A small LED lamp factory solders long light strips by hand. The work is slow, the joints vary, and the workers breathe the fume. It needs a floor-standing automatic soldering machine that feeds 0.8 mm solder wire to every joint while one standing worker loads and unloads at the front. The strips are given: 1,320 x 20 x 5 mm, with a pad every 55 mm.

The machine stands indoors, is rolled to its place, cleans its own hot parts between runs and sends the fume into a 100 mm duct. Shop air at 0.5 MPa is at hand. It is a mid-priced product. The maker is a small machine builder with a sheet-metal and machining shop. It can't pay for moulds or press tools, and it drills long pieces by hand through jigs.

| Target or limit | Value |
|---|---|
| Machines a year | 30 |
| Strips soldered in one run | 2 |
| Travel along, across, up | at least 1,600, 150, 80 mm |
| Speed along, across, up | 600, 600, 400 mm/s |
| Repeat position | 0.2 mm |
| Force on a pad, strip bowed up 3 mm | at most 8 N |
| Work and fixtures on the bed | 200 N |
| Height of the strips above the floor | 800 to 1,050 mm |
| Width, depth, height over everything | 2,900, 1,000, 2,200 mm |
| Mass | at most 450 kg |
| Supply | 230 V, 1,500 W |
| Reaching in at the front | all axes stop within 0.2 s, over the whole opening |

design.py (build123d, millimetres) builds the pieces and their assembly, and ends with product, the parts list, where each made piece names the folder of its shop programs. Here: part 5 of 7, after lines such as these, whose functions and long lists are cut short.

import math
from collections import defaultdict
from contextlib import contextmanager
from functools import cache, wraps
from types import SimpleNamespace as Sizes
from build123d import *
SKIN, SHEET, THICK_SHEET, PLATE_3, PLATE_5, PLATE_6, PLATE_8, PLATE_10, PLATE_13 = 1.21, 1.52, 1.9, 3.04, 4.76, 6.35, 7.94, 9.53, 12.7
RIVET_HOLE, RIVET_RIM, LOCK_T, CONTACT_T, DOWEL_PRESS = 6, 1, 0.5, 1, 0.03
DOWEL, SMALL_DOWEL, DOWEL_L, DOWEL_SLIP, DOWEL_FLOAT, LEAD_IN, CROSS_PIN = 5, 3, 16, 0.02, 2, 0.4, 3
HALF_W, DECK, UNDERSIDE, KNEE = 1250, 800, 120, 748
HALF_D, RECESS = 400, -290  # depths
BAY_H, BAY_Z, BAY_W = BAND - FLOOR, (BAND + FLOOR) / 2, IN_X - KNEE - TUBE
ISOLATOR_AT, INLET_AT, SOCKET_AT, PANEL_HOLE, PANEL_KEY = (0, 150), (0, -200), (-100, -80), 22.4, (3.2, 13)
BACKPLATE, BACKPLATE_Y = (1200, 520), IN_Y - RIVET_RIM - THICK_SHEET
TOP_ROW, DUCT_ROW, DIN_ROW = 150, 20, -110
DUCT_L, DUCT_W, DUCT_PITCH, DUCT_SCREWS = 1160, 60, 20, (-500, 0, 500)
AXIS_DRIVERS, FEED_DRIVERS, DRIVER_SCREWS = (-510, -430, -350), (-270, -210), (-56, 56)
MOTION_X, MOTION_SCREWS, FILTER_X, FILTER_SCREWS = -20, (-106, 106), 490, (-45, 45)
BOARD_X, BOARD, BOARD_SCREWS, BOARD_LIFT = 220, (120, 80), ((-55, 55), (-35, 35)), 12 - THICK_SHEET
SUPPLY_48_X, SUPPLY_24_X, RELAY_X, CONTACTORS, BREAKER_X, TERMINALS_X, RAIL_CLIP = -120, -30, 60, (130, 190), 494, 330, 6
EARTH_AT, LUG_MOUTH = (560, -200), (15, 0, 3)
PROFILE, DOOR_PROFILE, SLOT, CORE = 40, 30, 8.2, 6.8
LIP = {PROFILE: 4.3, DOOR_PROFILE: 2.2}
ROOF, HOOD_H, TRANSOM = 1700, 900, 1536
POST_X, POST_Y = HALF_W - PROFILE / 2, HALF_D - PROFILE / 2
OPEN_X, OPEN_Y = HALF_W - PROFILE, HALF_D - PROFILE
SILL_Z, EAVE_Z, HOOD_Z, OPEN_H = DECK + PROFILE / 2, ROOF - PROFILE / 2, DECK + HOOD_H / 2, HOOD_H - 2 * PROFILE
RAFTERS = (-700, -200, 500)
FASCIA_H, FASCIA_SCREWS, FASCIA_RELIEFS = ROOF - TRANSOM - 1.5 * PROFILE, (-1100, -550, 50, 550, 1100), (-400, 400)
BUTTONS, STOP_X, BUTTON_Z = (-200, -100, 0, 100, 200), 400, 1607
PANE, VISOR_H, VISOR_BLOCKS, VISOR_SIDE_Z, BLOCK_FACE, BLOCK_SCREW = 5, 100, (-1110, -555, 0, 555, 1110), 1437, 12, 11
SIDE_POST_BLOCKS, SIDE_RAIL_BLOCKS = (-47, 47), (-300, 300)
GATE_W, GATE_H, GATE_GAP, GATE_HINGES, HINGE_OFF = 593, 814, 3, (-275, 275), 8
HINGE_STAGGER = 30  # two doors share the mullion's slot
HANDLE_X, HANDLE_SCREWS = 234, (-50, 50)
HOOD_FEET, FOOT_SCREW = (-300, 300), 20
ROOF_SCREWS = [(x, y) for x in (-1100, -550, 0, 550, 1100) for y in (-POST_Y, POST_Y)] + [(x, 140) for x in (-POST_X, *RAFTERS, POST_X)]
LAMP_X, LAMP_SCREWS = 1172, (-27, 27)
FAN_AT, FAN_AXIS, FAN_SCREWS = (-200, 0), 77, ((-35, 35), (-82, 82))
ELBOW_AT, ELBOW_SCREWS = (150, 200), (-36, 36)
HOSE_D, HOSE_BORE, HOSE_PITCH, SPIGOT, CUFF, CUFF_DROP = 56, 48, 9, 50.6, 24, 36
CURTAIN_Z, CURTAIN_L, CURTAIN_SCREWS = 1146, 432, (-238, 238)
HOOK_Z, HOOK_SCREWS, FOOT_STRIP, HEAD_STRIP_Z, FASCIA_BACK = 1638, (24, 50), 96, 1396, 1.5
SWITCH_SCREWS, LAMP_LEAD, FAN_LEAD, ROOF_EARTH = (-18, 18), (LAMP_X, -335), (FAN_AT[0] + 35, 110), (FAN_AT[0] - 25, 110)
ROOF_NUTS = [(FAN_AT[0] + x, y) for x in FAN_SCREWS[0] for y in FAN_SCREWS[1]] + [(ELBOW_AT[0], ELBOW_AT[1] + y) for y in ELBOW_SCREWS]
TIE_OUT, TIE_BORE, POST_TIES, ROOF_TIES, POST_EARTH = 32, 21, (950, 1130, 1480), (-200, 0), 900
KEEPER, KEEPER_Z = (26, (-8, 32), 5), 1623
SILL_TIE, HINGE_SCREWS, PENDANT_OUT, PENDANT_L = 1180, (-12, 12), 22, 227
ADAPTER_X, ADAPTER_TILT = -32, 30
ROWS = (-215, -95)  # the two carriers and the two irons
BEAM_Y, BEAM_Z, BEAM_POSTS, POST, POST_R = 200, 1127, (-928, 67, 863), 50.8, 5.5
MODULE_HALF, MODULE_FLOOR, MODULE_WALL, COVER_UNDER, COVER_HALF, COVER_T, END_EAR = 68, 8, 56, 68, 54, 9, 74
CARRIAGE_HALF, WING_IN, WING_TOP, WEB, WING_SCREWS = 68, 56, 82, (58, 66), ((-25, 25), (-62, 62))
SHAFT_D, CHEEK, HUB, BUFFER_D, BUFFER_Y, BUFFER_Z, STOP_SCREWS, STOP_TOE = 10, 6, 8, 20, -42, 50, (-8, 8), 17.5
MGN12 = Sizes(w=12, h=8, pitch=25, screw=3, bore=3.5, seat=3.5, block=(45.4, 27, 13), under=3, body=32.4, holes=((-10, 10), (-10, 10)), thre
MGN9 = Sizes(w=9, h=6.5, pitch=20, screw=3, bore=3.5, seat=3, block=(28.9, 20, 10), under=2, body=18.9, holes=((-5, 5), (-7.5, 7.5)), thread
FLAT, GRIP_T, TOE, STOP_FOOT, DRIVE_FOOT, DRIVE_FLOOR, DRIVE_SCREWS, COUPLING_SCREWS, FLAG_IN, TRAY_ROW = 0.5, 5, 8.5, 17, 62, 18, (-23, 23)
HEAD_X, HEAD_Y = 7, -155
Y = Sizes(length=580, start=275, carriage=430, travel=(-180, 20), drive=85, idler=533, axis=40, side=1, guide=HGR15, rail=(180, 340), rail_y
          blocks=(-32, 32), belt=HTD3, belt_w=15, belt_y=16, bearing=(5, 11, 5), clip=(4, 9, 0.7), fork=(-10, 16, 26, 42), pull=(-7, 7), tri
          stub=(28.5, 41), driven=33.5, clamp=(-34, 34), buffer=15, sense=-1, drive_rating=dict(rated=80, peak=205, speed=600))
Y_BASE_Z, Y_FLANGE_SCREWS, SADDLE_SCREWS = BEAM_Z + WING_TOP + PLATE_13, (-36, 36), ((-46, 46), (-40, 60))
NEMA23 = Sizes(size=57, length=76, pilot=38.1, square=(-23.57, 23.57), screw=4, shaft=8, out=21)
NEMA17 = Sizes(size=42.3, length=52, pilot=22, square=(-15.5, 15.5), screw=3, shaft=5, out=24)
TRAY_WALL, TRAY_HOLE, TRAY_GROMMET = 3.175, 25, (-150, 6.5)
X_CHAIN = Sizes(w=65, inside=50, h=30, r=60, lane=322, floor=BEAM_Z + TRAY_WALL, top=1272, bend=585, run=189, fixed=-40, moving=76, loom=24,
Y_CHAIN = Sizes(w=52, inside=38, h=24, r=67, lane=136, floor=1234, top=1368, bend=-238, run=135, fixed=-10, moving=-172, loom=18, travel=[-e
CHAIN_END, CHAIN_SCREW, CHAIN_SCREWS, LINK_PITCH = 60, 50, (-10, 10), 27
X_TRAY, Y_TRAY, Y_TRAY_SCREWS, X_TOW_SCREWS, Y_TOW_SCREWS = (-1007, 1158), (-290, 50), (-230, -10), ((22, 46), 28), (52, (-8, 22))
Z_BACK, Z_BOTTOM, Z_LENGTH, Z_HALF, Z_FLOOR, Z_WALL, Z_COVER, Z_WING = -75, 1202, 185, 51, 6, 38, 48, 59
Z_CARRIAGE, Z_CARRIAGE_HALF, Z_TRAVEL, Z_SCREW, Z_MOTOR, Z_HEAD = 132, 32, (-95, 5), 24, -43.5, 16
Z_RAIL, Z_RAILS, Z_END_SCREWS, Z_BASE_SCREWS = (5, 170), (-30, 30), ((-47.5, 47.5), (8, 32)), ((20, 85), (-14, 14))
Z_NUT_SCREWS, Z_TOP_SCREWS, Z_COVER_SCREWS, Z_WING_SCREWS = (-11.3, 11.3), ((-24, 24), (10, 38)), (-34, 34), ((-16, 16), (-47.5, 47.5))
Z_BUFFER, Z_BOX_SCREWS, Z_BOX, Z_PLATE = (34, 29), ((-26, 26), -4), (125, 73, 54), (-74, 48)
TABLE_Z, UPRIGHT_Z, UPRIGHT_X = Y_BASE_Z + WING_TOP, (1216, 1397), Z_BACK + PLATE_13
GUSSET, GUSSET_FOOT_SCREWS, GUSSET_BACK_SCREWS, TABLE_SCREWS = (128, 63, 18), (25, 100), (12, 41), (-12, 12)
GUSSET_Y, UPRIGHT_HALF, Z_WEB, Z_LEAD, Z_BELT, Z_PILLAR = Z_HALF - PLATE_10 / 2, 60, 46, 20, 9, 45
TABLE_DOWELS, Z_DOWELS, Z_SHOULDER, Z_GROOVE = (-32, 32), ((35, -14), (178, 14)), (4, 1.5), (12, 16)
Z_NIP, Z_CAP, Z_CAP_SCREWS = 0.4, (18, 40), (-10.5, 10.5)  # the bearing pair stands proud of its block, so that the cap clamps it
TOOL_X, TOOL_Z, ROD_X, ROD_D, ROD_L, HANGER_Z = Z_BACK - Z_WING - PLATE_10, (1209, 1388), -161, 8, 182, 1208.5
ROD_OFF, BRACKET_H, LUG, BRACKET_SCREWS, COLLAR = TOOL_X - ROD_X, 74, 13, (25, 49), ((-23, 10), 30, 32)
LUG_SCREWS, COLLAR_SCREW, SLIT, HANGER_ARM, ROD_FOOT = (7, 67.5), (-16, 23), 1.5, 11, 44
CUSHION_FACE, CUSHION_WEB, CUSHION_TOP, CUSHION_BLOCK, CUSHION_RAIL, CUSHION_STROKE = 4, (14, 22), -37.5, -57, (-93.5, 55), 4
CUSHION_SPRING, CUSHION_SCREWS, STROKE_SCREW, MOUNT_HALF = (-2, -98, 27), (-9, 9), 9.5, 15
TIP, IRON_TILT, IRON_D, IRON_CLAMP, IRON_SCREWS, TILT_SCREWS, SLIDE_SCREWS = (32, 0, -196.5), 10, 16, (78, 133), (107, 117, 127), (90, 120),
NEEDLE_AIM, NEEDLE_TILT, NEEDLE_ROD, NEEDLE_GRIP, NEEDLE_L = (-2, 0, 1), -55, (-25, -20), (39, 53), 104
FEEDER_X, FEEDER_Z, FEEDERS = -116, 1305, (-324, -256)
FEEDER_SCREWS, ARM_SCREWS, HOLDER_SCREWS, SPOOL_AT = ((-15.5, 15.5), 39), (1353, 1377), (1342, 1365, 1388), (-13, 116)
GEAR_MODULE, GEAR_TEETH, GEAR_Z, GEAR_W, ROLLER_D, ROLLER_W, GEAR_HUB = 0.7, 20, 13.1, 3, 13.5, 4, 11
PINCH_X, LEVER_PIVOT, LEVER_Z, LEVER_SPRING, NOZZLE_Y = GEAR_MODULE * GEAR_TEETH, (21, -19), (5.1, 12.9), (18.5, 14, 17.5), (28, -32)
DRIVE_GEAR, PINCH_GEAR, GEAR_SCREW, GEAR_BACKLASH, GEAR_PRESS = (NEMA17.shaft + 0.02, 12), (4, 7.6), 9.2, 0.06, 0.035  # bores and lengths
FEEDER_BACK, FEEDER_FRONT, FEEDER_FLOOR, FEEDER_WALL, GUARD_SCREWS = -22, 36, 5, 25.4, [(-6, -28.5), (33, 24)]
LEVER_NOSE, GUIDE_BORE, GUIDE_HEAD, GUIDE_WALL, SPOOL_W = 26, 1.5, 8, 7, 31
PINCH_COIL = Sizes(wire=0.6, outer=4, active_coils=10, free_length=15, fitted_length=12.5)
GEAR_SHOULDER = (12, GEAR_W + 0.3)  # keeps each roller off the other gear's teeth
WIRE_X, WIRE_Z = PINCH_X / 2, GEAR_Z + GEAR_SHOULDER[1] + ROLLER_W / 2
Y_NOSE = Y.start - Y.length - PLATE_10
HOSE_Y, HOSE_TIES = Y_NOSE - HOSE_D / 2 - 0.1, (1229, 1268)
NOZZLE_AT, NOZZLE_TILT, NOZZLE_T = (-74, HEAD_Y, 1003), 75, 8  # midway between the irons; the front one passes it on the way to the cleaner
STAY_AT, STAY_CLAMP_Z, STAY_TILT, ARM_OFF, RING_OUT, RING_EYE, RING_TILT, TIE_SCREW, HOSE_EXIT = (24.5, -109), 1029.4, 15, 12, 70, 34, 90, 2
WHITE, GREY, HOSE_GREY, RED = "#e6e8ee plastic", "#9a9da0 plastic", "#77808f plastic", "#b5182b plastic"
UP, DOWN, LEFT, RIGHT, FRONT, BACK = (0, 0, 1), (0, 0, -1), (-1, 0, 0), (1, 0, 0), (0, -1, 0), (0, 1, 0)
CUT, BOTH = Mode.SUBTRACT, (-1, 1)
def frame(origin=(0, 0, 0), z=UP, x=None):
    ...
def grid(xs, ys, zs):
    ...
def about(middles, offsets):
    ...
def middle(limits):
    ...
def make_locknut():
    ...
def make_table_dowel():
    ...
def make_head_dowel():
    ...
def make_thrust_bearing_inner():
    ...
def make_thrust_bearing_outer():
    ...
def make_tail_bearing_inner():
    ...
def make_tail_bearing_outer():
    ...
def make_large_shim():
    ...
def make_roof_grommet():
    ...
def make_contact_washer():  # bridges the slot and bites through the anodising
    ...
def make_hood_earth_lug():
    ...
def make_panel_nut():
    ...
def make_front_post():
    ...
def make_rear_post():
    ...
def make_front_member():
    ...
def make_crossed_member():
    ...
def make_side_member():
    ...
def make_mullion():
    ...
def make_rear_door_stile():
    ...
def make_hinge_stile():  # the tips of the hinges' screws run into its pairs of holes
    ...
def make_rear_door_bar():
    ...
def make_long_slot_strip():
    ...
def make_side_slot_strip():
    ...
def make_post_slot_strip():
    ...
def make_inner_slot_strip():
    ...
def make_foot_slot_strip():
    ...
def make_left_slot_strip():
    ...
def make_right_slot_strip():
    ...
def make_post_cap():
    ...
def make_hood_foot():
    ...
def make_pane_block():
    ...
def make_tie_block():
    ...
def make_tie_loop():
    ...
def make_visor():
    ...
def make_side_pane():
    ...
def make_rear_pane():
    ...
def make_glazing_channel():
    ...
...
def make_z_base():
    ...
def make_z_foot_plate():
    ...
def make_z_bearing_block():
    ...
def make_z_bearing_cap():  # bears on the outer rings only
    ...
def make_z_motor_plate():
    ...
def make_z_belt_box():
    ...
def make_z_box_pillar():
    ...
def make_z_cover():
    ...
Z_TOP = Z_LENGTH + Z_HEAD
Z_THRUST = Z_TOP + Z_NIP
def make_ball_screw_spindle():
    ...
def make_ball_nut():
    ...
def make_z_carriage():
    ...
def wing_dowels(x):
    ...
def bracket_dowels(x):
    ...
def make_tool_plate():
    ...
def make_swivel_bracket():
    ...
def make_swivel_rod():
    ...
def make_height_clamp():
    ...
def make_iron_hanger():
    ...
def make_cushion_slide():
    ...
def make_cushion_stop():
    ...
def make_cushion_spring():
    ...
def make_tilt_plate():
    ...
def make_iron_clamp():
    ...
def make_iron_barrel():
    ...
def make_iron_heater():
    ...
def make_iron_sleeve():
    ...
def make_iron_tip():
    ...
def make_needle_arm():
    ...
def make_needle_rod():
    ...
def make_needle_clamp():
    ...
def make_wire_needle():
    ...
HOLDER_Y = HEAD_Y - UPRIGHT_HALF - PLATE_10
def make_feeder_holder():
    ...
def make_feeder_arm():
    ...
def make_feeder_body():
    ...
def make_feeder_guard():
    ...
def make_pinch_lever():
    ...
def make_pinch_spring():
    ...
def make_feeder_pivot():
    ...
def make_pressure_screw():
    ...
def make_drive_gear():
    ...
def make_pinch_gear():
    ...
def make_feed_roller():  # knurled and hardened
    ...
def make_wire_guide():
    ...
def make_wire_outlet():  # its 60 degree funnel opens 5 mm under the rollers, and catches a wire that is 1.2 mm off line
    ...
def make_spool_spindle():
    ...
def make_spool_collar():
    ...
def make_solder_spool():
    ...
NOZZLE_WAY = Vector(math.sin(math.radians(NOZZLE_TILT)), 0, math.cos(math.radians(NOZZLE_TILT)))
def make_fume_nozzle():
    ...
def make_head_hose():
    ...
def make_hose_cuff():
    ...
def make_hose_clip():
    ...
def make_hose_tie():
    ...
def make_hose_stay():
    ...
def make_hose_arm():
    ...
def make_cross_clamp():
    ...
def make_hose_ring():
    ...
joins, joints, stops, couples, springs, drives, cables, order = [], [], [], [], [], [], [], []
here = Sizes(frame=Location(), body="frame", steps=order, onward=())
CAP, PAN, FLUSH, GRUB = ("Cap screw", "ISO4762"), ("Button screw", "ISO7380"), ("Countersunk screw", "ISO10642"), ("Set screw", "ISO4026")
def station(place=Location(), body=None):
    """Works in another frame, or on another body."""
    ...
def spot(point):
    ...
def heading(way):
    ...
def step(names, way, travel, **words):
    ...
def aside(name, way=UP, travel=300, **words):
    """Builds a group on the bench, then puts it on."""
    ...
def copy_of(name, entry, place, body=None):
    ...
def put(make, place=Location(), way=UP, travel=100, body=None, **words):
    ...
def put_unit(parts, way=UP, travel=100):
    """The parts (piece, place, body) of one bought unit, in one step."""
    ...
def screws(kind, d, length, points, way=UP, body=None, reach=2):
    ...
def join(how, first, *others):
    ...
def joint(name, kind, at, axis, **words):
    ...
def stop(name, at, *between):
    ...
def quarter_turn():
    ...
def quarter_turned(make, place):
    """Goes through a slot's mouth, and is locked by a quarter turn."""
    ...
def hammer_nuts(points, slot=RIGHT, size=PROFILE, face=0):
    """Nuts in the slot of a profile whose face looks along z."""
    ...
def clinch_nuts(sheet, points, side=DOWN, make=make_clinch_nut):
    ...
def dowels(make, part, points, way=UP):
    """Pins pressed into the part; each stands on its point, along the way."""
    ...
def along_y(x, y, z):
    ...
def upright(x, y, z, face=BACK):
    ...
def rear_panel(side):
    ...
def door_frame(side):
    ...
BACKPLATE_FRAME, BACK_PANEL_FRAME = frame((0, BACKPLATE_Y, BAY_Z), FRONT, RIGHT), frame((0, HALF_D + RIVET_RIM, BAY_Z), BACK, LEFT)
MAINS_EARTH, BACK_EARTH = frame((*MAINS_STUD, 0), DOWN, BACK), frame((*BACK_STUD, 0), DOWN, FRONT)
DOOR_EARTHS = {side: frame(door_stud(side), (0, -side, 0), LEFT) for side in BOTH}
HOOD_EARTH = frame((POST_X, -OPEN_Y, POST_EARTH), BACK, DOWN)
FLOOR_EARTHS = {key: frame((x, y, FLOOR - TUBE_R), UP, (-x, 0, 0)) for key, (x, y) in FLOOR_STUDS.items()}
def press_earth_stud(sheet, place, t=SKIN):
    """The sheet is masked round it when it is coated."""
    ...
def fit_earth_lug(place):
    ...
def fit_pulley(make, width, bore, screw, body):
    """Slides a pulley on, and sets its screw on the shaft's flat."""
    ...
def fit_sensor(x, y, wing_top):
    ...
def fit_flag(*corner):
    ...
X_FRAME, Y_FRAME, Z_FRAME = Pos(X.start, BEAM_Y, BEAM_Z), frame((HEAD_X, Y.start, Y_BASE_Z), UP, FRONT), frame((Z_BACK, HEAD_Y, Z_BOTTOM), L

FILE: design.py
def build_z():
    with station(Pos(HEAD_X, HEAD_Y, TABLE_Z), "y"):
        with aside("head bracket"):
            dowels(make_table_dowel, put(make_y_table), grid(WING_SCREWS[1], 0, PLATE_10 - 0.5 - DOWEL_L))
            for y in (-GUSSET_Y, GUSSET_Y):
                put(make_gusset, Pos(UPRIGHT_X - HEAD_X, y, PLATE_10))
            screws(CAP, 4, 12, grid(about(UPRIGHT_X - HEAD_X, GUSSET_FOOT_SCREWS), (-GUSSET_Y, GUSSET_Y), 4.5), DOWN)
            back = put(make_head_upright, Pos(Z_BACK - HEAD_X, 0), LEFT)
            dowels(make_head_dowel, back, grid(UPRIGHT_X - HEAD_X + 6, TABLE_DOWELS, PLATE_10 / 2), LEFT)
            screws(CAP, 4, 16, upright_screws(Z_BACK - HEAD_X + 4.5), LEFT)
            dowels(make_table_dowel, back, upright_dowels(Z_BACK - HEAD_X + DOWEL_L + 0.5 - Z_FLOOR), LEFT)
        screws(CAP, 5, 16, grid(*WING_SCREWS[::-1], PLATE_10 - 5.5))
    with station(Z_FRAME, "y"):
        on_screw = frame((0, 0, Z_SCREW), RIGHT, UP)
        joint("z", "slide", (Z_CARRIAGE, 0, Z_SCREW), RIGHT, range=list(Z_TRAVEL))  # the last 10 mm are for the cushions and the tip cleaner
        joint("z screw", "hinge", (Z_LENGTH, 0, Z_SCREW), RIGHT)
        joint("z rotor", "hinge", (Z_TOP, 0, Z_MOTOR), RIGHT)
        with aside("z module"):
            put(make_z_base)
            for y in Z_RAILS:
                put(make_z_rail, Pos(Z_RAIL[0], y, Z_FLOOR))
                screws(CAP, 3, 8, grid(rail_holes(MGN12, Z_RAIL[1], Z_RAIL[0]), y, Z_FLOOR + MGN12.seat))
                put(make_z_guide_block, Pos(Z_CARRIAGE, y, Z_FLOOR), RIGHT, body="z")
            fit_sensor(Z_SENSOR, Z_HALF, Z_WING)
            with station(body="z"):
                with aside("z slide"):
                    slide = put(make_z_carriage, Pos(Z_CARRIAGE, 0))
                    with station(on_screw):
                        face = Z_CARRIAGE + Z_CARRIAGE_HALF
                        spindle, nut = put_unit([(make_ball_screw_spindle, Location(), "z screw"), (make_ball_nut, Pos(0, 0, face))], UP, 200)
                        screws(CAP, 4, 16, grid(Z_NUT_SCREWS, Z_NUT_SCREWS, face + 6.5))
                    fit_flag(face, Z_HALF, Z_WING)
                screws(PAN, 3, 30, grid(about(Z_CARRIAGE, MGN12.holes[0]), about(Z_RAILS, MGN12.holes[1]), Z_WEB))
            with aside("z foot", LEFT, 50):
                foot, place = put(make_z_foot_plate), on_screw * Pos(0, 0, -6)
                inner, outer = put_unit([(make_tail_bearing_inner, place, "z screw"), (make_tail_bearing_outer, place)], RIGHT, 20)
                join("press", outer, foot)
                join("press", inner, spindle)
                stop("z", Z_TRAVEL[0], slide, put(make_z_lower_buffer, frame((0, *Z_BUFFER), RIGHT), RIGHT, 20))
            screws(CAP, 3, 12, grid(3.5 - PLATE_8, *Z_END_SCREWS), LEFT)
            with aside("z bearings", RIGHT, 70):
                head = put(make_z_bearing_block, Pos(Z_LENGTH, 0))
                for x in (Z_THRUST - 14, Z_THRUST - 7):
                    place = on_screw * Pos(0, 0, x)
                    inner, outer = put_unit([(make_thrust_bearing_inner, place, "z screw"), (make_thrust_bearing_outer, place)], RIGHT, 30)
                    join("press", outer, head)
                    join("press", inner, spindle)
                stop("z", Z_TRAVEL[1], slide, put(make_z_upper_buffer, frame((Z_LENGTH, *Z_BUFFER), LEFT), LEFT, 20))
            screws(CAP, 3, 20, grid(Z_TOP - 3.5, *Z_END_SCREWS), RIGHT)
            with station(on_screw, "z screw"):
                put(make_large_shim, Pos(0, 0, Z_THRUST), travel=40)
                put(make_locknut, Pos(0, 0, Z_THRUST + 1), travel=40)
            with station(on_screw * Pos(0, 0, Z_THRUST)):
                put(make_z_bearing_cap, travel=40)
                screws(CAP, 3, 10, grid(Z_CAP_SCREWS, Z_CAP_SCREWS, PLATE_3))
        screws(FLUSH, 4, 16, grid(*Z_BASE_SCREWS, Z_FLOOR))
        top = Z_TOP + PLATE_8
        with aside("z motor", RIGHT, 120):  # it hangs behind the upright, so it follows once the module sits on its dowels
            put(make_z_motor_plate, Pos(Z_TOP, 0))
            place = frame((Z_TOP, 0, Z_MOTOR), RIGHT, DOWN)
            motor = put_unit([(make_z_motor_stator, place), (make_z_motor_rotor, place, "z rotor")], LEFT, 40)
            screws(CAP, 4, 12, grid(top, NEMA23.square, about(Z_MOTOR, NEMA23.square)), RIGHT)
        screws(CAP, 4, 16, grid(top, *Z_TOP_SCREWS), RIGHT)
        belt_x = top + 1.1 + HUB + 2 + Z_BELT / 2
        with station(frame((belt_x, 0, Z_MOTOR), LEFT, DOWN)):
            small = fit_pulley(make_z_motor_pulley, Z_BELT, NEMA23.shaft, 3, "z rotor")
        with station(frame((belt_x, 0, Z_SCREW), LEFT, UP)):
            large = fit_pulley(make_z_input_pulley, Z_BELT, 6, 3, "z screw")
        belt = put(make_z_belt, frame((belt_x, 0, Z_MOTOR), RIGHT, UP), None, in_place="wound")  # endless: it slides on with both pulleys
        for point in grid(top, *Z_BOX_SCREWS):
            put(make_z_box_pillar, frame(point, RIGHT), RIGHT, 20)
        put(make_z_belt_box, frame((top + Z_PILLAR + SKIN, 0, 0), LEFT, UP), RIGHT)
        screws(PAN, 3, 6, grid(top + Z_PILLAR + SKIN, *Z_BOX_SCREWS), RIGHT)
        put(make_z_cover, Pos(0, 0, Z_COVER))
        screws(PAN, 3, 8, grid((-PLATE_8 / 2, Z_LENGTH + Z_HEAD / 2), Z_COVER_SCREWS, Z_COVER + PLATE_3))
    couples.append({"follows": "z screw", "drive": "z", "ratio": -360 / Z_LEAD, "between": [spindle, nut], "unit": True})
    couples.append({"follows": "z rotor", "drive": "z screw", "between": [small, large], "belt": belt})
    drives.append({"joint": "z", "by": motor, "rated": 120, "peak": 335, "speed": 400, "brake": True})
    with station(Pos(TOOL_X, HEAD_Y, HANGER_Z), "z"):
        with aside("tool plate", LEFT, 100):
            plate = put(make_tool_plate)
            dowels(make_head_dowel, plate, wing_dowels(DOWEL_L + 0.5) + bracket_dowels(PLATE_10 - 0.5), LEFT)
        screws(CAP, 4, 12, grid(4.5, Z_WING_SCREWS[1], about(Z_BOTTOM + Z_CARRIAGE - HANGER_Z, Z_WING_SCREWS[0])), LEFT)


IRON_FRAME = Pos(*TIP) * Rot(0, IRON_TILT, 0)
NEEDLE_FRAME = Pos(*NEEDLE_AIM) * Rot(0, NEEDLE_TILT, 0)


def build_iron(which):
    # The iron's tilt in its arc slot and its height on the rod are set once and screwed tight; they have no joints
    swivel, cushion = f"{which} swivel", f"{which} cushion"
    put(make_swivel_bracket, way=LEFT)
    screws(CAP, 4, 12, grid(ROD_OFF - 3.5, 0, BRACKET_SCREWS), LEFT)
    with station(body=swivel), aside(f"{which} iron", None, path=[heading((0, 0, -80)), heading((-300, 0, 0))]):
        hanger = put(make_iron_hanger)
        put(make_cushion_guide_block, frame((CUSHION_WEB[0], 0, CUSHION_BLOCK), LEFT, UP), RIGHT)
        screws(CAP, 3, 25, grid(-18.4, MGN9.holes[1], about(CUSHION_BLOCK, MGN9.holes[0])), LEFT)
        joint(cushion, "slide", (CUSHION_WEB[0] - 3, 0, CUSHION_BLOCK), UP, range=[0, CUSHION_STROKE])
        with station(body=cushion):
            with aside(f"{which} cushion", DOWN, 100):
                put(make_cushion_slide)
                put(make_cushion_rail, frame((CUSHION_WEB[0], 0, CUSHION_RAIL[0]), LEFT, UP), LEFT)
                screws(CAP, 3, 8, grid(CUSHION_WEB[0] - MGN9.seat, 0, rail_holes(MGN9, CUSHION_RAIL[1], CUSHION_RAIL[0])), LEFT)
            plate = put(make_cushion_stop, Pos(0, 0, CUSHION_TOP), RIGHT)
            screws(CAP, 3, 10, grid(middle(CUSHION_WEB), CUSHION_SCREWS, CUSHION_TOP + PLATE_5))
            x, low, length = CUSHION_SPRING
            spring = put(make_cushion_spring, Pos(x, 0, low), DOWN, 50)
            screws(GRUB, 8, 8, [(x, 0, low - 8)], DOWN)  # sets the tip's force
            springs.append({"copy": spring, "from": [cushion, spot((x, 0, low))], "to": [swivel, spot((x, 0, low + length))]})
            put(make_tilt_plate, frame((0, MOUNT_HALF, 0), FRONT, RIGHT), BACK)
            screws(CAP, 3, 10, grid(middle(CUSHION_WEB), MOUNT_HALF + PLATE_5, SLIDE_SCREWS), BACK)
            with station(IRON_FRAME):
                put(make_iron_clamp, way=FRONT)
                screws(CAP, 4, 10, grid(0, MOUNT_HALF + PLATE_5, TILT_SCREWS), BACK)
                put_unit([(make, Location()) for make in (make_iron_barrel, make_iron_heater, make_iron_sleeve, make_iron_tip)], UP, 200)
                screws(GRUB, 4, 5, grid(0, -IRON_D / 2 - 5, IRON_SCREWS), FRONT)
                (x, y), z = NEEDLE_ROD, IRON_CLAMP[0] - PLATE_8 / 2
                put(make_needle_arm, Pos(0, 0, IRON_CLAMP[0]), DOWN)
                screws(GRUB, 3, 5, [(0, IRON_D / 2 + 5, z)], BACK)
                put(make_needle_rod, Pos(x, y, ROD_FOOT), DOWN)
                put(make_needle_clamp, way=DOWN)
                screws(GRUB, 3, 5, grid(x, y - 8, (z, ROD_FOOT + 5)), FRONT)
                with station(NEEDLE_FRAME):
                    put(make_wire_needle)
                    screws(GRUB, 3, 5, [(0, 7, middle(NEEDLE_GRIP))], BACK)
        limit, = screws(GRUB, 4, 25, [(STROKE_SCREW, 0, CUSHION_TOP + PLATE_5 + CUSHION_STROKE + 25)])
        stop(cushion, 0, plate, hanger)
        stop(cushion, CUSHION_STROKE, plate, limit)
    with station(body=swivel):
        rod = join("press", put(make_swivel_rod, Pos(0, 0, -HANGER_ARM), UP, 220), hanger)
        screws(GRUB, 4, 10, [(0, ROD_D / 2 + 10, -HANGER_ARM / 2)], BACK)
        collar = join("clamp", put(make_height_clamp, Pos(0, 0, BRACKET_H), UP, 130), rod)
        screws(CAP, 4, 25, [(COLLAR_SCREW[0], 4.5 - COLLAR[1] / 2, BRACKET_H + COLLAR_SCREW[1])], FRONT)
    locks = screws(GRUB, 4, 5, grid(-ROD_D / 2 - 5, 0, LUG_SCREWS), LEFT)
    corner = Vector(COLLAR[0][1], COLLAR[1] / 2)
    swing = round(math.degrees(math.atan2(corner.Y, corner.X) - math.acos(ROD_OFF / corner.length)), 1)
    joint(swivel, "hinge", (0, 0, BRACKET_H / 2), UP, range=[-swing, swing], holds_by=[locks[0], rod])
    for side in BOTH:
        stop(swivel, side * swing, collar, "Tool plate-1")


def feeder_frame(y):
    return frame((FEEDER_X, y, FEEDER_Z), LEFT, FRONT)


def build_feeder(which):
    feed, lever, pinch, reel = (f"{which} {name}" for name in ("feed", "lever", "pinch", "spool"))
    joint(feed, "hinge", (0, 0, 0), UP)
    with aside(f"{which} feeder", FRONT, 100):
        body = put(make_feeder_body)
        motor = put_unit([(make_feed_motor_stator, Rot(0, 0, 90)), (make_feed_motor_rotor, Rot(0, 0, 180), feed)], DOWN)
        screws(FLUSH, 3, 10, grid(NEMA17.square, NEMA17.square, FEEDER_FLOOR))
        with station(Pos(0, 0, GEAR_Z), feed):
            with aside(f"{which} drive roller", UP, 40):
                gear = put(make_drive_gear, Rot(0, 0, 180))
                join("press", put(make_feed_roller, Pos(0, 0, GEAR_SHOULDER[1]), travel=20), gear)
            screws(GRUB, 3, 4, [(FLAT - NEMA17.shaft / 2 - 4, 0, GEAR_SCREW)], LEFT)
        lift = round(math.degrees((FEEDER_FRONT - 6 - LEVER_NOSE) / (NOZZLE_Y[0] - LEVER_PIVOT[1])), 1)
        joint(lever, "hinge", (*LEVER_PIVOT, middle(LEVER_Z)), DOWN, range=[0, lift])
        with station(body=lever):
            arm = put(make_pinch_lever, way=None, path=[heading((3, 0, 0)), heading((0, 0, 40))])
            joint(pinch, "hinge", (PINCH_X, 0, WIRE_Z), UP)
            with station(Pos(PINCH_X, 0, GEAR_Z), pinch), aside(f"{which} pinch roller", None, path=[heading((2, 0, 0)), heading((0, 0, 40))]):
                mate = put(make_pinch_gear, Rot(0, 0, 180 / GEAR_TEETH))
                join("press", put(make_feed_roller, Pos(0, 0, GEAR_SHOULDER[1]), travel=20), mate)
            put(make_feeder_pivot, Pos(PINCH_X, 0, LEVER_Z[1]), travel=30)
        put(make_feeder_pivot, Pos(*LEVER_PIVOT, FEEDER_FLOOR), travel=30)
        x, y, z = LEVER_SPRING
        spring = put(make_pinch_spring, frame(LEVER_SPRING, RIGHT), RIGHT, 30)
        put(make_pressure_screw, frame((x + PINCH_COIL.fitted_length + 8, y, z), RIGHT), RIGHT, 20)
        for make, y_face, side in zip((make_wire_guide, make_wire_outlet), NOZZLE_Y, (1, -1)):
            put(make, frame((WIRE_X, y_face, WIRE_Z), (0, -side, 0)), (0, side, 0), 30)
        put(make_feeder_guard, Pos(0, 0, FEEDER_WALL))
        screws(PAN, 3, 6, [(*hole, FEEDER_WALL + SKIN) for hole in GUARD_SCREWS])
    screws(CAP, 4, 12, grid(*FEEDER_SCREWS, FEEDER_FLOOR))
    with station(Pos(*SPOOL_AT)):
        join("press", put(make_spool_spindle, Pos(0, 0, -7.5)), "Feeder arm-1")
        put(make_solder_spool, Pos(0, 0, 0.2), body=joint(reel, "hinge", (0, 0, SPOOL_W / 2), UP))
        put(make_spool_collar, Pos(0, 0, SPOOL_W + 0.4) * Rot(0, 0, 90))
        screws(GRUB, 4, 5, [(0, 9, SPOOL_W + 4.4)], BACK)
    springs.append({"copy": spring, "from": [lever, spot(LEVER_SPRING)], "to": ["y", spot((x + PINCH_COIL.fitted_length, y, z))]})
    stop(lever, 0, arm, body)
    stop(lever, lift, arm, body)
    couples.append({"follows": pinch, "drive": feed, "ratio": -1, "between": [mate, gear]})
    drives.append({"joint": feed, "by": motor, "rated": 0.2, "peak": 0.4, "speed": 430})


def build_head():
    with station(body="y"):
        put(make_feeder_holder, Pos(Z_BACK, HOLDER_Y, FEEDER_Z), FRONT)
        screws(CAP, 4, 12, grid(Z_BACK + PLATE_13 / 2, HOLDER_Y + 4.5, HOLDER_SCREWS), FRONT)
        with aside("feeders", FRONT):
            put(make_feeder_arm, feeder_frame(HOLDER_Y))
            for which, y in zip(("front", "rear"), FEEDERS):
                with station(feeder_frame(y)):
                    build_feeder(which)
        screws(CAP, 4, 12, grid(FEEDER_X + 4.5, HOLDER_Y + PLATE_10 / 2, ARM_SCREWS), LEFT, reach=60)
    for which, y in (("rear", ROWS[1]), ("front", ROWS[0])):
        with station(Pos(ROD_X, y, HANGER_Z), "z"):
            build_iron(which)


def fit_chain_end(make, place):
    with station(place):
        put(make, travel=40)
        screws(FLUSH, 4, 8, grid(-CHAIN_SCREW, CHAIN_SCREWS, 3))


def fit_chain_bend(make, c, name, place, way):
    """The bend rolls along its tray at half the speed of the end that tows it."""
    put(make, place, body=joint(f"{name} chain", "slide", (place * Pos(-c.run / 2, 0, -c.r)).position, way, range=sorted(m / 2 for m in c.travel), lifts_off=True))
    couples.append({"follows": f"{name} chain", "drive": name, "ratio": 0.5, "cable": True})  # its own links tow it, not the leads in it


def build_chains():
    c = X_CHAIN
    with aside("x chain tray", None, path=[[0, -1, 6], [2 * HALF_W, 0, 0]]):  # through the hood's open side
        tray = clinch_nuts(put(make_x_chain_tray, Pos(0, c.lane, c.floor)), grid(c.fixed - CHAIN_SCREW, about(c.lane, CHAIN_SCREWS), c.floor - TRAY_WALL))
        join("press", put(make_tray_grommet, Pos(0, c.lane, c.floor) * Pos(*TRAY_GROMMET)), tray)
    screws(FLUSH, 4, 12, grid(BEAM_POSTS, c.lane, c.floor))
    fit_chain_end(make_x_chain_end, Pos(c.fixed, c.lane, c.floor))
    with station(body="x"):
        with aside("x tow bracket", BACK, 100):
            bracket = put(make_x_tow_bracket, Pos(HEAD_X, Y.start + PLATE_10, Y_BASE_Z))
            clinch_nuts(bracket, grid(c.moving - CHAIN_SCREW, about(c.lane, CHAIN_SCREWS), c.top - THICK_SHEET))
        screws(PAN, 4, 10, grid(about(HEAD_X, X_TOW_SCREWS[0]), Y.start + PLATE_10 + THICK_SHEET, Y_BASE_Z + X_TOW_SCREWS[1]), BACK)
        fit_chain_end(make_x_chain_end, Pos(c.moving, c.lane, c.top))
    fit_chain_bend(make_x_chain_bend, c, "x", Pos(c.bend, c.lane, c.floor + c.h / 2 + c.r), RIGHT)
    c = Y_CHAIN
    with station(body="x"):
        with aside("y chain shelf", RIGHT, 100):
            clinch_nuts(put(make_y_chain_shelf, Pos(HEAD_X + MODULE_HALF, 0, Y_BASE_Z)), grid(c.lane, Y_TRAY_SCREWS, c.floor - TRAY_WALL - THICK_SHEET))
        screws(PAN, 4, 8, grid(HEAD_X + MODULE_HALF + THICK_SHEET, Y_TRAY_SCREWS, Y_BASE_Z + TRAY_ROW), RIGHT)
        with aside("y chain tray", UP, 100):
            clinch_nuts(put(make_y_chain_tray, along_y(c.lane, 0, c.floor)), grid(about(c.lane, CHAIN_SCREWS), c.fixed + CHAIN_SCREW, c.floor - TRAY_WALL))
        screws(FLUSH, 4, 8, grid(c.lane, Y_TRAY_SCREWS, c.floor))
        fit_chain_end(make_y_chain_end, frame((c.lane, c.fixed, c.floor), UP, FRONT))
        with station(body="y"):
            with aside("y tow bracket", UP, 100):
                bracket = put(make_y_tow_bracket, Pos(HEAD_X, HEAD_Y, TABLE_Z + PLATE_10))
                clinch_nuts(bracket, grid(about(c.lane, CHAIN_SCREWS), c.moving + CHAIN_SCREW, c.top - THICK_SHEET))
            screws(PAN, 4, 10, grid(HEAD_X + Y_TOW_SCREWS[0], about(HEAD_Y, Y_TOW_SCREWS[1]), TABLE_Z + PLATE_10 + THICK_SHEET))
            fit_chain_end(make_y_chain_end, frame((c.lane, c.moving, c.top), UP, FRONT))
        fit_chain_bend(make_y_chain_bend, c, "y", frame((c.lane, c.bend, c.floor + c.h / 2 + c.r), UP, FRONT), BACK)


def build_fume_hose():
    with station(body="x"):
        join("glue", put(make_hose_stay, frame((*STAY_AT, Y_BASE_Z + 7.5), DOWN), DOWN, 30), "Y beam-1")  # anaerobic retaining compound
        with station(Pos(*STAY_AT, STAY_CLAMP_Z)):
            put(make_cross_clamp, way=DOWN, travel=60)
            screws(GRUB, 4, 5, [(0, 8, 0)], BACK)
            with station(Pos(0, -ARM_OFF) * Rot(0, -STAY_TILT, 0)):
                arm = put(make_hose_arm, frame((-RING_OUT - 8, 0, 0), RIGHT), RIGHT, 120)
                join("clamp", put(make_hose_ring, Pos(-RING_OUT, -RING_EYE), LEFT, 20), arm)
            screws(GRUB, 4, 5, [(0, -ARM_OFF - 8, 0)], FRONT)
        hose = put(make_head_hose, Pos(*NOZZLE_AT), None, in_place="threaded")
        join("press", put(make_fume_nozzle, frame(NOZZLE_AT, NOZZLE_WAY), tuple(-NOZZLE_WAY), 40), hose)
        for z in HOSE_TIES:
            join("tie", put(make_hose_tie, Pos(HEAD_X, Y_NOSE, z), FRONT), hose)
        for side in BOTH:
            screws(PAN, 3, 6, grid(HEAD_X + side * (MODULE_HALF + SKIN), Y.start - Y.length + TIE_SCREW, HOSE_TIES), (side, 0, 0))


def member(make, place, length, size=PROFILE):
    """A profile with its two end screws, whose heads slide in the slots of the members it meets."""
    with station(place):
        name = put(make)
        for side in BOTH:
            screws(PAN, 8, 20, [(side * (length / 2 + LIP[size]), 0, 0)], (side, 0, 0))
    return name


def fit_strip(make, on, point, face, along):
    join("snap", put(make, frame(point, face, along), face, 20), on)


def fit_pane(make, place, outward, blocks):
    """Blocks: the member, a point on its slot, and the way that the slot faces."""
    heads = []
    for on, point, face in blocks:
        join("clamp", quarter_turned(make_pane_block, frame(point, face, Vector(outward).cross(Vector(face)))), on)
        heads.append(Vector(point) + Vector(face) * BLOCK_SCREW + Vector(outward) * (BLOCK_FACE + PANE))
    put(make, place, outward)
    screws(PAN, 5, 16, heads, outward)


def fit_tie(on, place, across=0):
    with station(place):
        parts = [copy_of(make.name, make, at) for make, at in ((make_tie_block, Location()), (make_tie_loop, Pos(0, 0, TIE_OUT) * Rot(0, 0, across)))]
        step(parts, UP, 20, turn=quarter_turn())
    join("clamp", parts[0], on)

def build_hood():
    posts, ends, rafters, under_eave = {}, {}, [], frame((0, -POST_Y, ROOF - PROFILE), DOWN, RIGHT)
    with aside("hood frame", None, path=[[0, 0, 5], [0, -15, 0], [0, 0, 1000]]):
        with aside("front sill"):
            sill = member(make_front_member, Pos(0, -POST_Y, SILL_Z), 2 * OPEN_X)
        for s in BOTH:
            posts[s, -1] = put(make_front_post, upright(s * POST_X, -POST_Y, HOOD_Z, RIGHT))
            with aside("side sill", DOWN):
                ends[s, -1] = member(make_side_member, along_y(s * POST_X, 0, SILL_Z), 2 * OPEN_Y)
            posts[s, 1] = put(make_rear_post, upright(s * POST_X, POST_Y, HOOD_Z, RIGHT))
            with aside("side eave"):
                ends[s, 1] = member(make_side_member, along_y(s * POST_X, 0, EAVE_Z), 2 * OPEN_Y)
        with aside("transom"):
            transom = member(make_front_member, Pos(0, -POST_Y, TRANSOM), 2 * OPEN_X)
            with station(Pos(0, -POST_Y, TRANSOM + PROFILE / 2)):
                hammer_nuts(grid(FASCIA_SCREWS, 0, 0))
                put(make_fascia, Pos(0, FASCIA_BACK - PROFILE / 2))
                screws(PAN, 5, 10, grid(FASCIA_SCREWS, 0, SHEET))
        with aside("roof frame", UP, 1000):
            with aside("rear sill"):
                rear_sill = member(make_crossed_member, Pos(0, POST_Y, SILL_Z), 2 * OPEN_X)
            with aside("mullion", RIGHT, 1300):
                member(make_mullion, upright(0, POST_Y, HOOD_Z), OPEN_H)
            with aside("rear eave", RIGHT, 1300):
                rear_eave = member(make_crossed_member, Pos(0, POST_Y, EAVE_Z), 2 * OPEN_X)
            for x in RAFTERS:
                with aside("rafter", RIGHT, HALF_W + 50 - x):
                    rafters.append(member(make_side_member, along_y(x, 0, EAVE_Z), 2 * OPEN_Y))
            with aside("front eave", RIGHT, HALF_W + 50 - RAFTERS[0]):
                eave = member(make_crossed_member, Pos(0, -POST_Y, EAVE_Z), 2 * OPEN_X)
                with station(under_eave):
                    hammer_nuts(grid(FASCIA_SCREWS, 0, 0))
        with station(under_eave):
            screws(PAN, 5, 10, grid(FASCIA_SCREWS, 0, SHEET))
    for s in BOTH:
        for y in HOOD_FEET:
            with station(frame((s * OPEN_X, y, DECK), UP, (-s, 0, 0))):
                with station(frame((0, 0, PROFILE / 2), RIGHT, BACK)):
                    hammer_nuts([(0, 0)])
                put(make_hood_foot, travel=20)
                screws(PAN, 5, 10, [(FOOT_SCREW, 0, 4)])
                screws(PAN, 5, 12, [(4, 0, PROFILE / 2)], RIGHT)
    build_chains()  # between frame and glazing: the frame's rear sill would not pass the X chain's tray

    for x, cap in zip((*BUTTONS, STOP_X), (make_green_button, make_yellow_button, make_red_button, make_yellow_button, make_blue_button, make_stop_mushroom)):
        with station(frame((x, FASCIA_BACK - HALF_D, BUTTON_Z), FRONT, RIGHT)):
            put_unit([(make_stop_bezel if x == STOP_X else make_button_bezel, Location()), (cap, Location())])
            put(make_panel_nut, Pos(0, 0, -SHEET), DOWN, 45)
    for on, side, z in ((sill, -1, SILL_Z), (transom, -1, TRANSOM), (eave, -1, EAVE_Z), (rear_sill, 1, SILL_Z), (rear_eave, 1, EAVE_Z)):
        fit_strip(make_long_slot_strip, on, (0, side * HALF_D, z), (0, side, 0), RIGHT)
    under = TRANSOM - PROFILE / 2
    fit_pane(make_visor, frame((0, -POST_Y - BLOCK_FACE, under), FRONT, RIGHT), FRONT,
             [(transom, (x, -POST_Y, under), DOWN) for x in VISOR_BLOCKS] + [(posts[s, -1], (s * OPEN_X, -POST_Y, VISOR_SIDE_Z), (-s, 0, 0)) for s in BOTH])
    for s in BOTH:
        out = (s, 0, 0)
        fit_pane(make_side_pane, frame((s * (POST_X + BLOCK_FACE + PANE / 2), 0, HOOD_Z), RIGHT, BACK), out,
                 [(posts[s, -1], (s * POST_X, -OPEN_Y, HOOD_Z + z), BACK) for z in SIDE_POST_BLOCKS]
                 + [(ends[s, t], (s * POST_X, y, HOOD_Z + t * OPEN_H / 2), (0, 0, -t)) for t in BOTH for y in SIDE_RAIL_BLOCKS])
        for t, z in zip(BOTH, (SILL_Z, EAVE_Z)):
            fit_strip(make_side_slot_strip, ends[s, t], (s * HALF_W, 0, z), out, BACK)
            fit_strip(make_post_slot_strip, posts[s, t], (s * HALF_W, t * POST_Y, HOOD_Z), out, UP)
            join("press", put(make_post_cap, Pos(s * POST_X, t * POST_Y, ROOF)), posts[s, t])
        fit_strip(make_inner_slot_strip, posts[s, 1], (s * POST_X, OPEN_Y, HOOD_Z), FRONT, UP)
        fit_strip(make_foot_slot_strip, posts[s, -1], (s * POST_X, -HALF_D, DECK + FOOT_STRIP / 2), FRONT, UP)
        make, top = (make_left_slot_strip, ROOF) if s < 0 else (make_right_slot_strip, HOOK_Z)
        fit_strip(make, posts[s, -1], (s * POST_X, -HALF_D, (HEAD_STRIP_Z + top) / 2), FRONT, UP)
        with station(frame((s * POST_X, -HALF_D, CURTAIN_Z), FRONT, (-s, 0, 0))):
            hammer_nuts(grid(0, CURTAIN_SCREWS, 0), BACK)
            put_unit([(make_curtain_bar, Location()), (make_curtain_window, Location()), (make_curtain_end, Location()), (make_curtain_end, Rot(0, 0, 180))])
            screws(PAN, 5, 12, grid(0, CURTAIN_SCREWS, 3))
    with station(frame((POST_X, -HALF_D, HOOK_Z), FRONT, RIGHT)):
        hammer_nuts(grid(0, HOOK_SCREWS, 0), BACK)
        hook = put(make_pendant_hook, frame(z=BACK, x=RIGHT))
        screws(PAN, 5, 10, grid(0, HOOK_SCREWS, THICK_SHEET))
        parts = [copy_of(make.name, make, Pos(0, 0, PENDANT_OUT)) for make in (make_pendant_loop, make_pendant_case, make_pendant_display, make_pendant_keypad, make_pendant_plug)]
        step(parts, None, 0, path=[heading((0, 10, 0)), heading((0, 0, 60))])
        join("rests", parts[0], hook)
    with station(HOOD_EARTH):
        hammer_nuts([(0, 0)])
        put(make_contact_washer, travel=20)
        put(make_hood_earth_lug, Pos(0, 0, CONTACT_T), travel=20)
        screws(PAN, 5, 12, [(0, 0, CONTACT_T + 1)])
    for s in BOTH:
        fit_tie(sill, Pos(s * SILL_TIE, -POST_Y, DECK + PROFILE), 90)
    for z in POST_TIES:
        fit_tie(posts[1, -1], frame((POST_X, -OPEN_Y, z), BACK, UP))
    lane = OPEN_Y - TIE_OUT
    for on, x, ys, across in ((ends[1, 1], POST_X, ROOF_TIES, 0), (rafters[1], RAFTERS[1], ROOF_TIES, 0), (rafters[1], RAFTERS[1], [lane], 90), (rafters[2], RAFTERS[2], (-lane, lane), 90)):
        for y in ys:
            fit_tie(on, frame((x, y, ROOF - PROFILE), DOWN, BACK), across)


def build_rear_doors():
    pair = (DOOR_PROFILE / 2 + OPEN_X) / 2
    for s in BOTH:
        with station(frame((s * pair, OPEN_Y, EAVE_Z), FRONT, RIGHT)):
            hammer_nuts(grid(SWITCH_SCREWS, 0, 0))
            switch = put(make_door_switch)
            screws(PAN, 5, 16, grid(SWITCH_SCREWS, 0, 6))
        for t in BOTH:
            name, post = f"rear door {s + 2 + (t > 0)}", PROFILE if s == t else DOOR_PROFILE
            packing, stagger = (PLATE_5, t) if s == t else (0, 1)
            hinges = about(stagger * HINGE_STAGGER, GATE_HINGES)
            with station(frame((s * pair + t * (GATE_W + GATE_GAP), POST_Y + post / 2 - packing, HOOD_Z), BACK, (-t, 0, 0))):
                joint(name, "hinge", (0, 0, packing + HINGE_OFF), FRONT, range=[0, 90], holds_by="hand")  # the catch's magnet holds its keeper
                with station(body=name), aside("rear door"):
                    with station(Pos((GATE_GAP + GATE_W) / 2, 0, -DOOR_PROFILE / 2)):
                        stile, bar = (GATE_W - DOOR_PROFILE) / 2, (GATE_H - DOOR_PROFILE) / 2
                        with aside("door bar"):
                            member(make_rear_door_bar, Pos(0, -bar), GATE_W - 2 * DOOR_PROFILE, DOOR_PROFILE)
                        for make, side in zip((make_hinge_stile, make_rear_door_stile), BOTH):
                            put(make, frame((side * stile, 0, 0), RIGHT, (0, stagger, 0)), BACK)
                        with aside("door pane", BACK, 900):
                            put(make_rear_pane)
                            put(make_glazing_channel, way=None, in_place="wound")
                        with aside("door bar", BACK):
                            member(make_rear_door_bar, Pos(0, bar), GATE_W - 2 * DOOR_PROFILE, DOOR_PROFILE)
                        put(make_rear_handle, Pos(HANDLE_X, 0, PANE / 2))
                        for y in HANDLE_SCREWS:
                            put(make_handle_plate, Pos(HANDLE_X, y, -PANE / 2 - PLATE_3), DOWN)
                        screws(PAN, 5, 16, grid(HANDLE_X, HANDLE_SCREWS, -PANE / 2 - PLATE_3), DOWN)
                        with station(frame((stile, t * (KEEPER_Z - HOOD_Z), -DOOR_PROFILE / 2), DOWN, (-t, 0, 0))):
                            hammer_nuts([(0, 0)], BACK, DOOR_PROFILE)
                            keeper = put(make_door_keeper)
                            screws(PAN, 5, 12, [(0, 0, KEEPER[2])])
                    on_door, on_post = (GATE_GAP + DOOR_PROFILE) / 2, -(GATE_GAP + post) / 2
                    hammer_nuts(grid(on_door, about(hinges, HINGE_SCREWS), 0), BACK, DOOR_PROFILE)
                hammer_nuts(grid(on_post, hinges, 0), BACK, post, packing)
                for y in hinges:
                    if packing:
                        put(make_hinge_packer, Pos(on_door, y), body=name)
                    leaves = put_unit([(make_hinge_fixed_leaf, Pos(0, y, packing)), (make_hinge_moving_leaf, Pos(0, y, packing), name)])
                screws(PAN, 5, 12, grid(on_post, hinges, packing + 4))
                screws(PAN, 5, 20 if packing else 16, grid(on_door, about(hinges, HINGE_SCREWS), packing + 4), body=name)
                stop(name, 0, keeper, switch)
                stop(name, 90, leaves[1], f"Rear post-{(s + 3) // 2}" if packing else "Mullion-1")


def build_roof():
    with station(Pos(0, 0, ROOF)):
        lamp = grid(about(LAMP_X, LAMP_SCREWS), -POST_Y, SKIN + 5)
        hammer_nuts([p for p in ROOF_SCREWS if abs(p[1]) == POST_Y] + lamp)
        hammer_nuts([p for p in ROOF_SCREWS if abs(p[1]) < POST_Y], BACK)
        with aside("roof"):
            roof = clinch_nuts(put(make_roof), [(x, y, 0) for x, y in ROOF_NUTS])
            press_earth_stud(roof, Pos(*ROOF_EARTH, SKIN))
            join("press", roof, *[put(make_roof_grommet, Pos(*hole, SKIN)) for hole in (LAMP_LEAD, FAN_LEAD)])
        screws(PAN, 5, 10, [(x, y, SKIN) for x, y in ROOF_SCREWS])
        put_unit([(make, Pos(LAMP_X, -POST_Y, SKIN)) for make in (make_lamp_foot, make_lamp_lens)])
        screws(PAN, 5, 16, lamp)
    with station(Pos(0, 0, ROOF + SKIN)):
        fit_earth_lug(Pos(*ROOF_EARTH))
        elbow = put(make_roof_elbow, Pos(*ELBOW_AT))
        screws(CAP, 4, 8, grid(ELBOW_AT[0], about(ELBOW_AT[1], ELBOW_SCREWS), 3))
        with aside("hose end", None, path=[[0, 0, -60], [400, 0, 0], [0, 0, -250], [0, -900, 0]]):
            cuff = join("press", put(make_hose_cuff, Pos(*ELBOW_AT, -CUFF_DROP)), elbow)
            join("clamp", put(make_hose_clip, Pos(*ELBOW_AT, -CUFF_DROP / 2), travel=40), cuff)
        with station(Pos(*FAN_AT, FAN_AXIS)):
            fan, *_ = put_unit([(make_fume_fan, Location()), *[(make_fan_band, frame((side * 52, 0, 0), (side, 0, 0))) for side in BOTH]])
            screws(CAP, 4, 8, grid(*FAN_SCREWS, 4 - FAN_AXIS))
        adapter = join("press", put(make_duct_adapter, Pos(ADAPTER_X, FAN_AT[1], FAN_AXIS), RIGHT), fan)
        join("press", put(make_roof_hose, Pos(ADAPTER_X, FAN_AT[1], FAN_AXIS), None, in_place="threaded"), adapter, elbow)


# ---------------------------------------------------------------- Cables, hoses and solder wire
# A way is a list of (body, point, direction)

CABLE, LIVE, EARTH, DC, SIGNAL, AIR = "black rubber", "#7a4a2a plastic", "#7fae2c plastic", "#1d4fae plastic", GREY, "#3f8fd8 plastic"
LANE, LOOM_R, LOOP_X, LOOP_Y, FORK_Y, TURN_Y = 6.5, 37, -70, 246, 170, -75
DUCT_Y, DUCT_Z, DUCT_END = BACKPLATE_Y - DUCT_W / 2, BAY_Z + DUCT_ROW, DUCT_L / 2 + 30
DRIVER_FOOT, MOTION_FOOT, BOARD_FOOT, FILTER_FOOT = TOP_ROW - 58, TOP_ROW - 63, TOP_ROW - BOARD[1] / 2, TOP_ROW - 38
SUPPLY_TOP, RELAY_TOP, CONTACTOR_TOP, STRIP_TOP, BREAKER_TOP = about(DIN_ROW, (62.5, 50, 39, 25, 41))
# The safety relay's terminals: those on top by name, and under it Q1, Q2 and the two ends of the feedback loop
RELAY = {name: (RELAY_X + x, RELAY_TOP) for name, x in dict(curtain=-23, supply=-20, doors=-17, stop=-3, status=0, reset=3, torque_off=17, brake=23).items()}
RELAY_COILS, RELAY_FEEDBACK = about(RELAY_X, (28, 18)), about(RELAY_X, (8, -2))
OVER_DECK, UNDER_ROOF, BEHIND_POST = DECK + 36, ROOF - PROFILE - TIE_OUT, POST_X - 1


def bent(radius, *corners):
    """Straight runs between corners, each rounded; a fourth number is that corner's own radius."""
    body, marks = here.body, []
    for corner in corners:
        if isinstance(corner, str):
            body = corner
        else:
            marks.append((body, Vector(spot(corner[:3])), (*corner, radius)[3]))
    runs = [(b[1] - a[1]).normalized() for a, b in zip(marks, marks[1:])]
    way = [(*marks[0][:2], runs[0])]
    for (body, point, r), before, after in zip(marks[1:], runs, runs[1:]):
        reach = r * math.tan(math.radians(before.get_angle(after)) / 2)
        way += [(body, point - before * reach, before), (body, point + after * reach, after)]
    return way + [(*marks[-1][:2], runs[-1])]


def draped(first, *points, last):
    """A free length through the points."""
    body, marks = here.body, []
    for point in points:
        if isinstance(point, str):
            body = point
        else:
            marks.append((body, Vector(spot(point))))
    runs = [b[1] - a[1] for a, b in zip(marks, marks[1:])]
    ways = [Vector(heading(first)), *[a / a.length ** 2 + b / b.length ** 2 for a, b in zip(runs, runs[1:])], Vector(heading(last))]
    return [(*mark, way.normalized()) for mark, way in zip(marks, ways)]


def strand(loom, lane, layer):
    """One lead of a loom (its way, and where its lanes point at the start)."""
    way, across, out = loom[0], Vector(loom[1]), []
    for (body, point, ahead), (_, _, before) in zip(way, way[:1] + way):
        across -= (before + ahead) * across.dot(ahead) / (1 + before.dot(ahead))
        out.append((body, point + (across * lane + ahead.cross(across) * layer) * LANE, ahead))
    return out


def cable(d, finish, *ways):
    marks = [mark for way in ways for mark in way]
    marks = [b for a, b in zip([None, *marks], marks) if not a or (b[1] - a[1]).length > 0.5]
    cables.append({"d": d, "finish": finish, "through": [[body, [round(v, 2) for v in point], [round(v, 4) for v in ahead]] for body, point, ahead in marks]})


def ducted(d, finish, start, end, height, lane):
    """From terminal to terminal (across, up) by way of the duct's slots."""
    with station(BACKPLATE_FRAME):
        row = DUCT_ROW + lane
        cable(d, finish, bent(3.4 * d, (*start, height), *([(start[0], row, height), (end[0], row, height)] if start[0] != end[0] else []), (*end, height)))


def from_duct(d, terminal, side, lane, layer):
    """From a terminal out of the duct's left or right end."""
    with station(BACKPLATE_FRAME):
        row, height = DUCT_ROW + side * layer * LANE, DUCT_W / 2 - lane * LANE
        return bent(3.4 * d, (*terminal, height), (terminal[0], row, height), (side * DUCT_END, row, height))


def onward(way, d, run, *corners):
    """Goes on straight for the run, then by the corners."""
    body, point, ahead = way[-1]
    return way + bent(3.4 * d, body, tuple(point), tuple(point + ahead * run), *corners)


def lug_mouth(stud, washer=LOCK_T):
    return tuple((stud * Pos(0, 0, washer) * Pos(*LUG_MOUTH)).position)


def wire_backplate():
    for d, finish, start, end, height, lane in (
            (5, LIVE, (480, BREAKER_TOP), (480, FILTER_FOOT), 20, 0), (5, LIVE, (500, FILTER_FOOT), (400, STRIP_TOP), 16, -16),
            (5, LIVE, (380, STRIP_TOP), (-20, SUPPLY_TOP), 20, -16), (5, LIVE, (360, STRIP_TOP), (120, CONTACTOR_TOP), 26, -16),
            (5, LIVE, (180, CONTACTOR_TOP), (-80, SUPPLY_TOP), 14, -16), (5, DC, (-120, SUPPLY_TOP), (-520, DRIVER_FOOT), 41, -16),
            (5, DC, (-120, SUPPLY_TOP), (-420, DRIVER_FOOT), 36, -16), (5, DC, (-140, SUPPLY_TOP), (-340, DRIVER_FOOT), 31, -16),
            (5, DC, (-140, SUPPLY_TOP), (-260, DRIVER_FOOT), 21, -9), (5, DC, (-160, SUPPLY_TOP), (-200, DRIVER_FOOT), 26, -9),
            (4, DC, (-40, SUPPLY_TOP), (260, STRIP_TOP), 14, -9), (4, DC, (260, STRIP_TOP), (60, MOTION_FOOT), 30, -9),
            (4, DC, (280, STRIP_TOP), RELAY["supply"], 44, -9), (4, DC, (300, STRIP_TOP), (180, BOARD_FOOT), 15, 18),
            (4, SIGNAL, RELAY["status"], (RELAY_X, MOTION_FOOT), 42, 0), (4, SIGNAL, (60, MOTION_FOOT), (200, BOARD_FOOT), 15, 13),
            (4, DC, RELAY["brake"], (183, BOARD_FOOT), 15, 8),
            *[(4, SIGNAL, RELAY["torque_off"], (x + 10, DRIVER_FOOT), 16 + 4.5 * k, 22) for k, x in enumerate(AXIS_DRIVERS)]):
        ducted(d, finish, start, end, height, lane)
    with station(BACKPLATE_FRAME):
        for k, x in enumerate(AXIS_DRIVERS + FEED_DRIVERS):  # step and direction
            port, row = MOTION_X - 30 - 14 * k, TOP_ROW + 92 - 5 * k
            cable(4, SIGNAL, bent(14, (port, TOP_ROW + 55, 28), (port, row, 28), (x + 8, row, 28), (x + 8, TOP_ROW + 50, 28)))
        foot = 2 * DIN_ROW - CONTACTOR_TOP
        for x, height, d, finish in ((-10, 26, 5, LIVE), (10, 40, 5, LIVE), (0, 76, 3, SIGNAL)):  # poles and mirror contacts of the two contactors in series
            cable(d, finish, bent(17, *[(CONTACTORS[k] + x, foot - drop, height) for k, drop in ((0, 0), (0, 25), (1, 25), (1, 0))]))
        for terminals, x, height, finish in ((RELAY_COILS, -17, 54, DC), (RELAY_FEEDBACK, 17, 66, SIGNAL)):  # each coil on an output of its own; the feedback loop
            for start, end, row in zip(terminals, about(x, CONTACTORS), (foot - 30, foot - 38)):
                cable(4, finish, bent(14, (start, 2 * DIN_ROW - RELAY_TOP, height), (start, row, height), (end, row, height), (end, foot, height)))
        lug, row = (EARTH_AT[0] + LUG_MOUTH[0], EARTH_AT[1], LUG_MOUTH[2] + LOCK_T), EARTH_AT[1] + 30
        cable(3, EARTH, bent(11, (400, 2 * DIN_ROW - STRIP_TOP, 16), (400, row, 16), (lug[0] + 16, row, lug[2]), (lug[0] + 16, *lug[1:]), lug))
        breaker, (incoming, bond) = spot((BREAKER_X, 2 * DIN_ROW - BREAKER_TOP, 45)), map(spot, grid((388, 376), 2 * DIN_ROW - STRIP_TOP, 30))
    with station(rear_panel(1)):
        inlet, switch = spot((*INLET_AT, THICK_SHEET - 24)), spot((*ISOLATOR_AT, THICK_SHEET - 45))
    (x, _, low), y, high = inlet, breaker[1], switch[2]
    cable(7, LIVE, bent(24, (x + 4, *inlet[1:]), (x + 4, y, low), (x + 4, y, high), (x + 4, *switch[1:])))
    cable(7, LIVE, bent(24, (x - 4, *switch[1:]), (x - 4, y, high), (x - 70, y, high), (x - 70, y, low + 10), (breaker[0], y, low + 10), breaker))
    main = lug_mouth(rear_panel(1) * MAINS_EARTH)
    cable(3, EARTH, bent(11, (x - 5, *inlet[1:]), (x - 5, incoming[1], low), (*incoming[:2], low), incoming))
    cable(3, EARTH, bent(11, main, (*main[:2], low - 10), (main[0] - 40, bond[1], low - 10), (*bond[:2], low - 10), bond))
    covers = {-1: ("left door", door_frame(-1) * DOOR_EARTHS[-1]), 1: ("right door", door_frame(1) * DOOR_EARTHS[1]), 0: ("frame", BACK_PANEL_FRAME * BACK_EARTH)}
    for key, (body, place) in covers.items():  # earth straps, with slack for opening
        start, end, inward = lug_mouth(place), lug_mouth(FLOOR_EARTHS[key]), 1 if key < 0 else -1
        cable(4, EARTH, draped(tuple(Plane(place).x_dir), body, start, (start[0] + 60 * inward, (5 * start[1] + end[1]) / 6, middle((start[2], end[2])) + 15), "frame",
                               (end[0] + 140 * inward, middle((start[1], end[1])), end[2] + 35), (end[0] + 80 * inward, end[1], end[2] + 8), end, last=(-inward, 0, 0)))
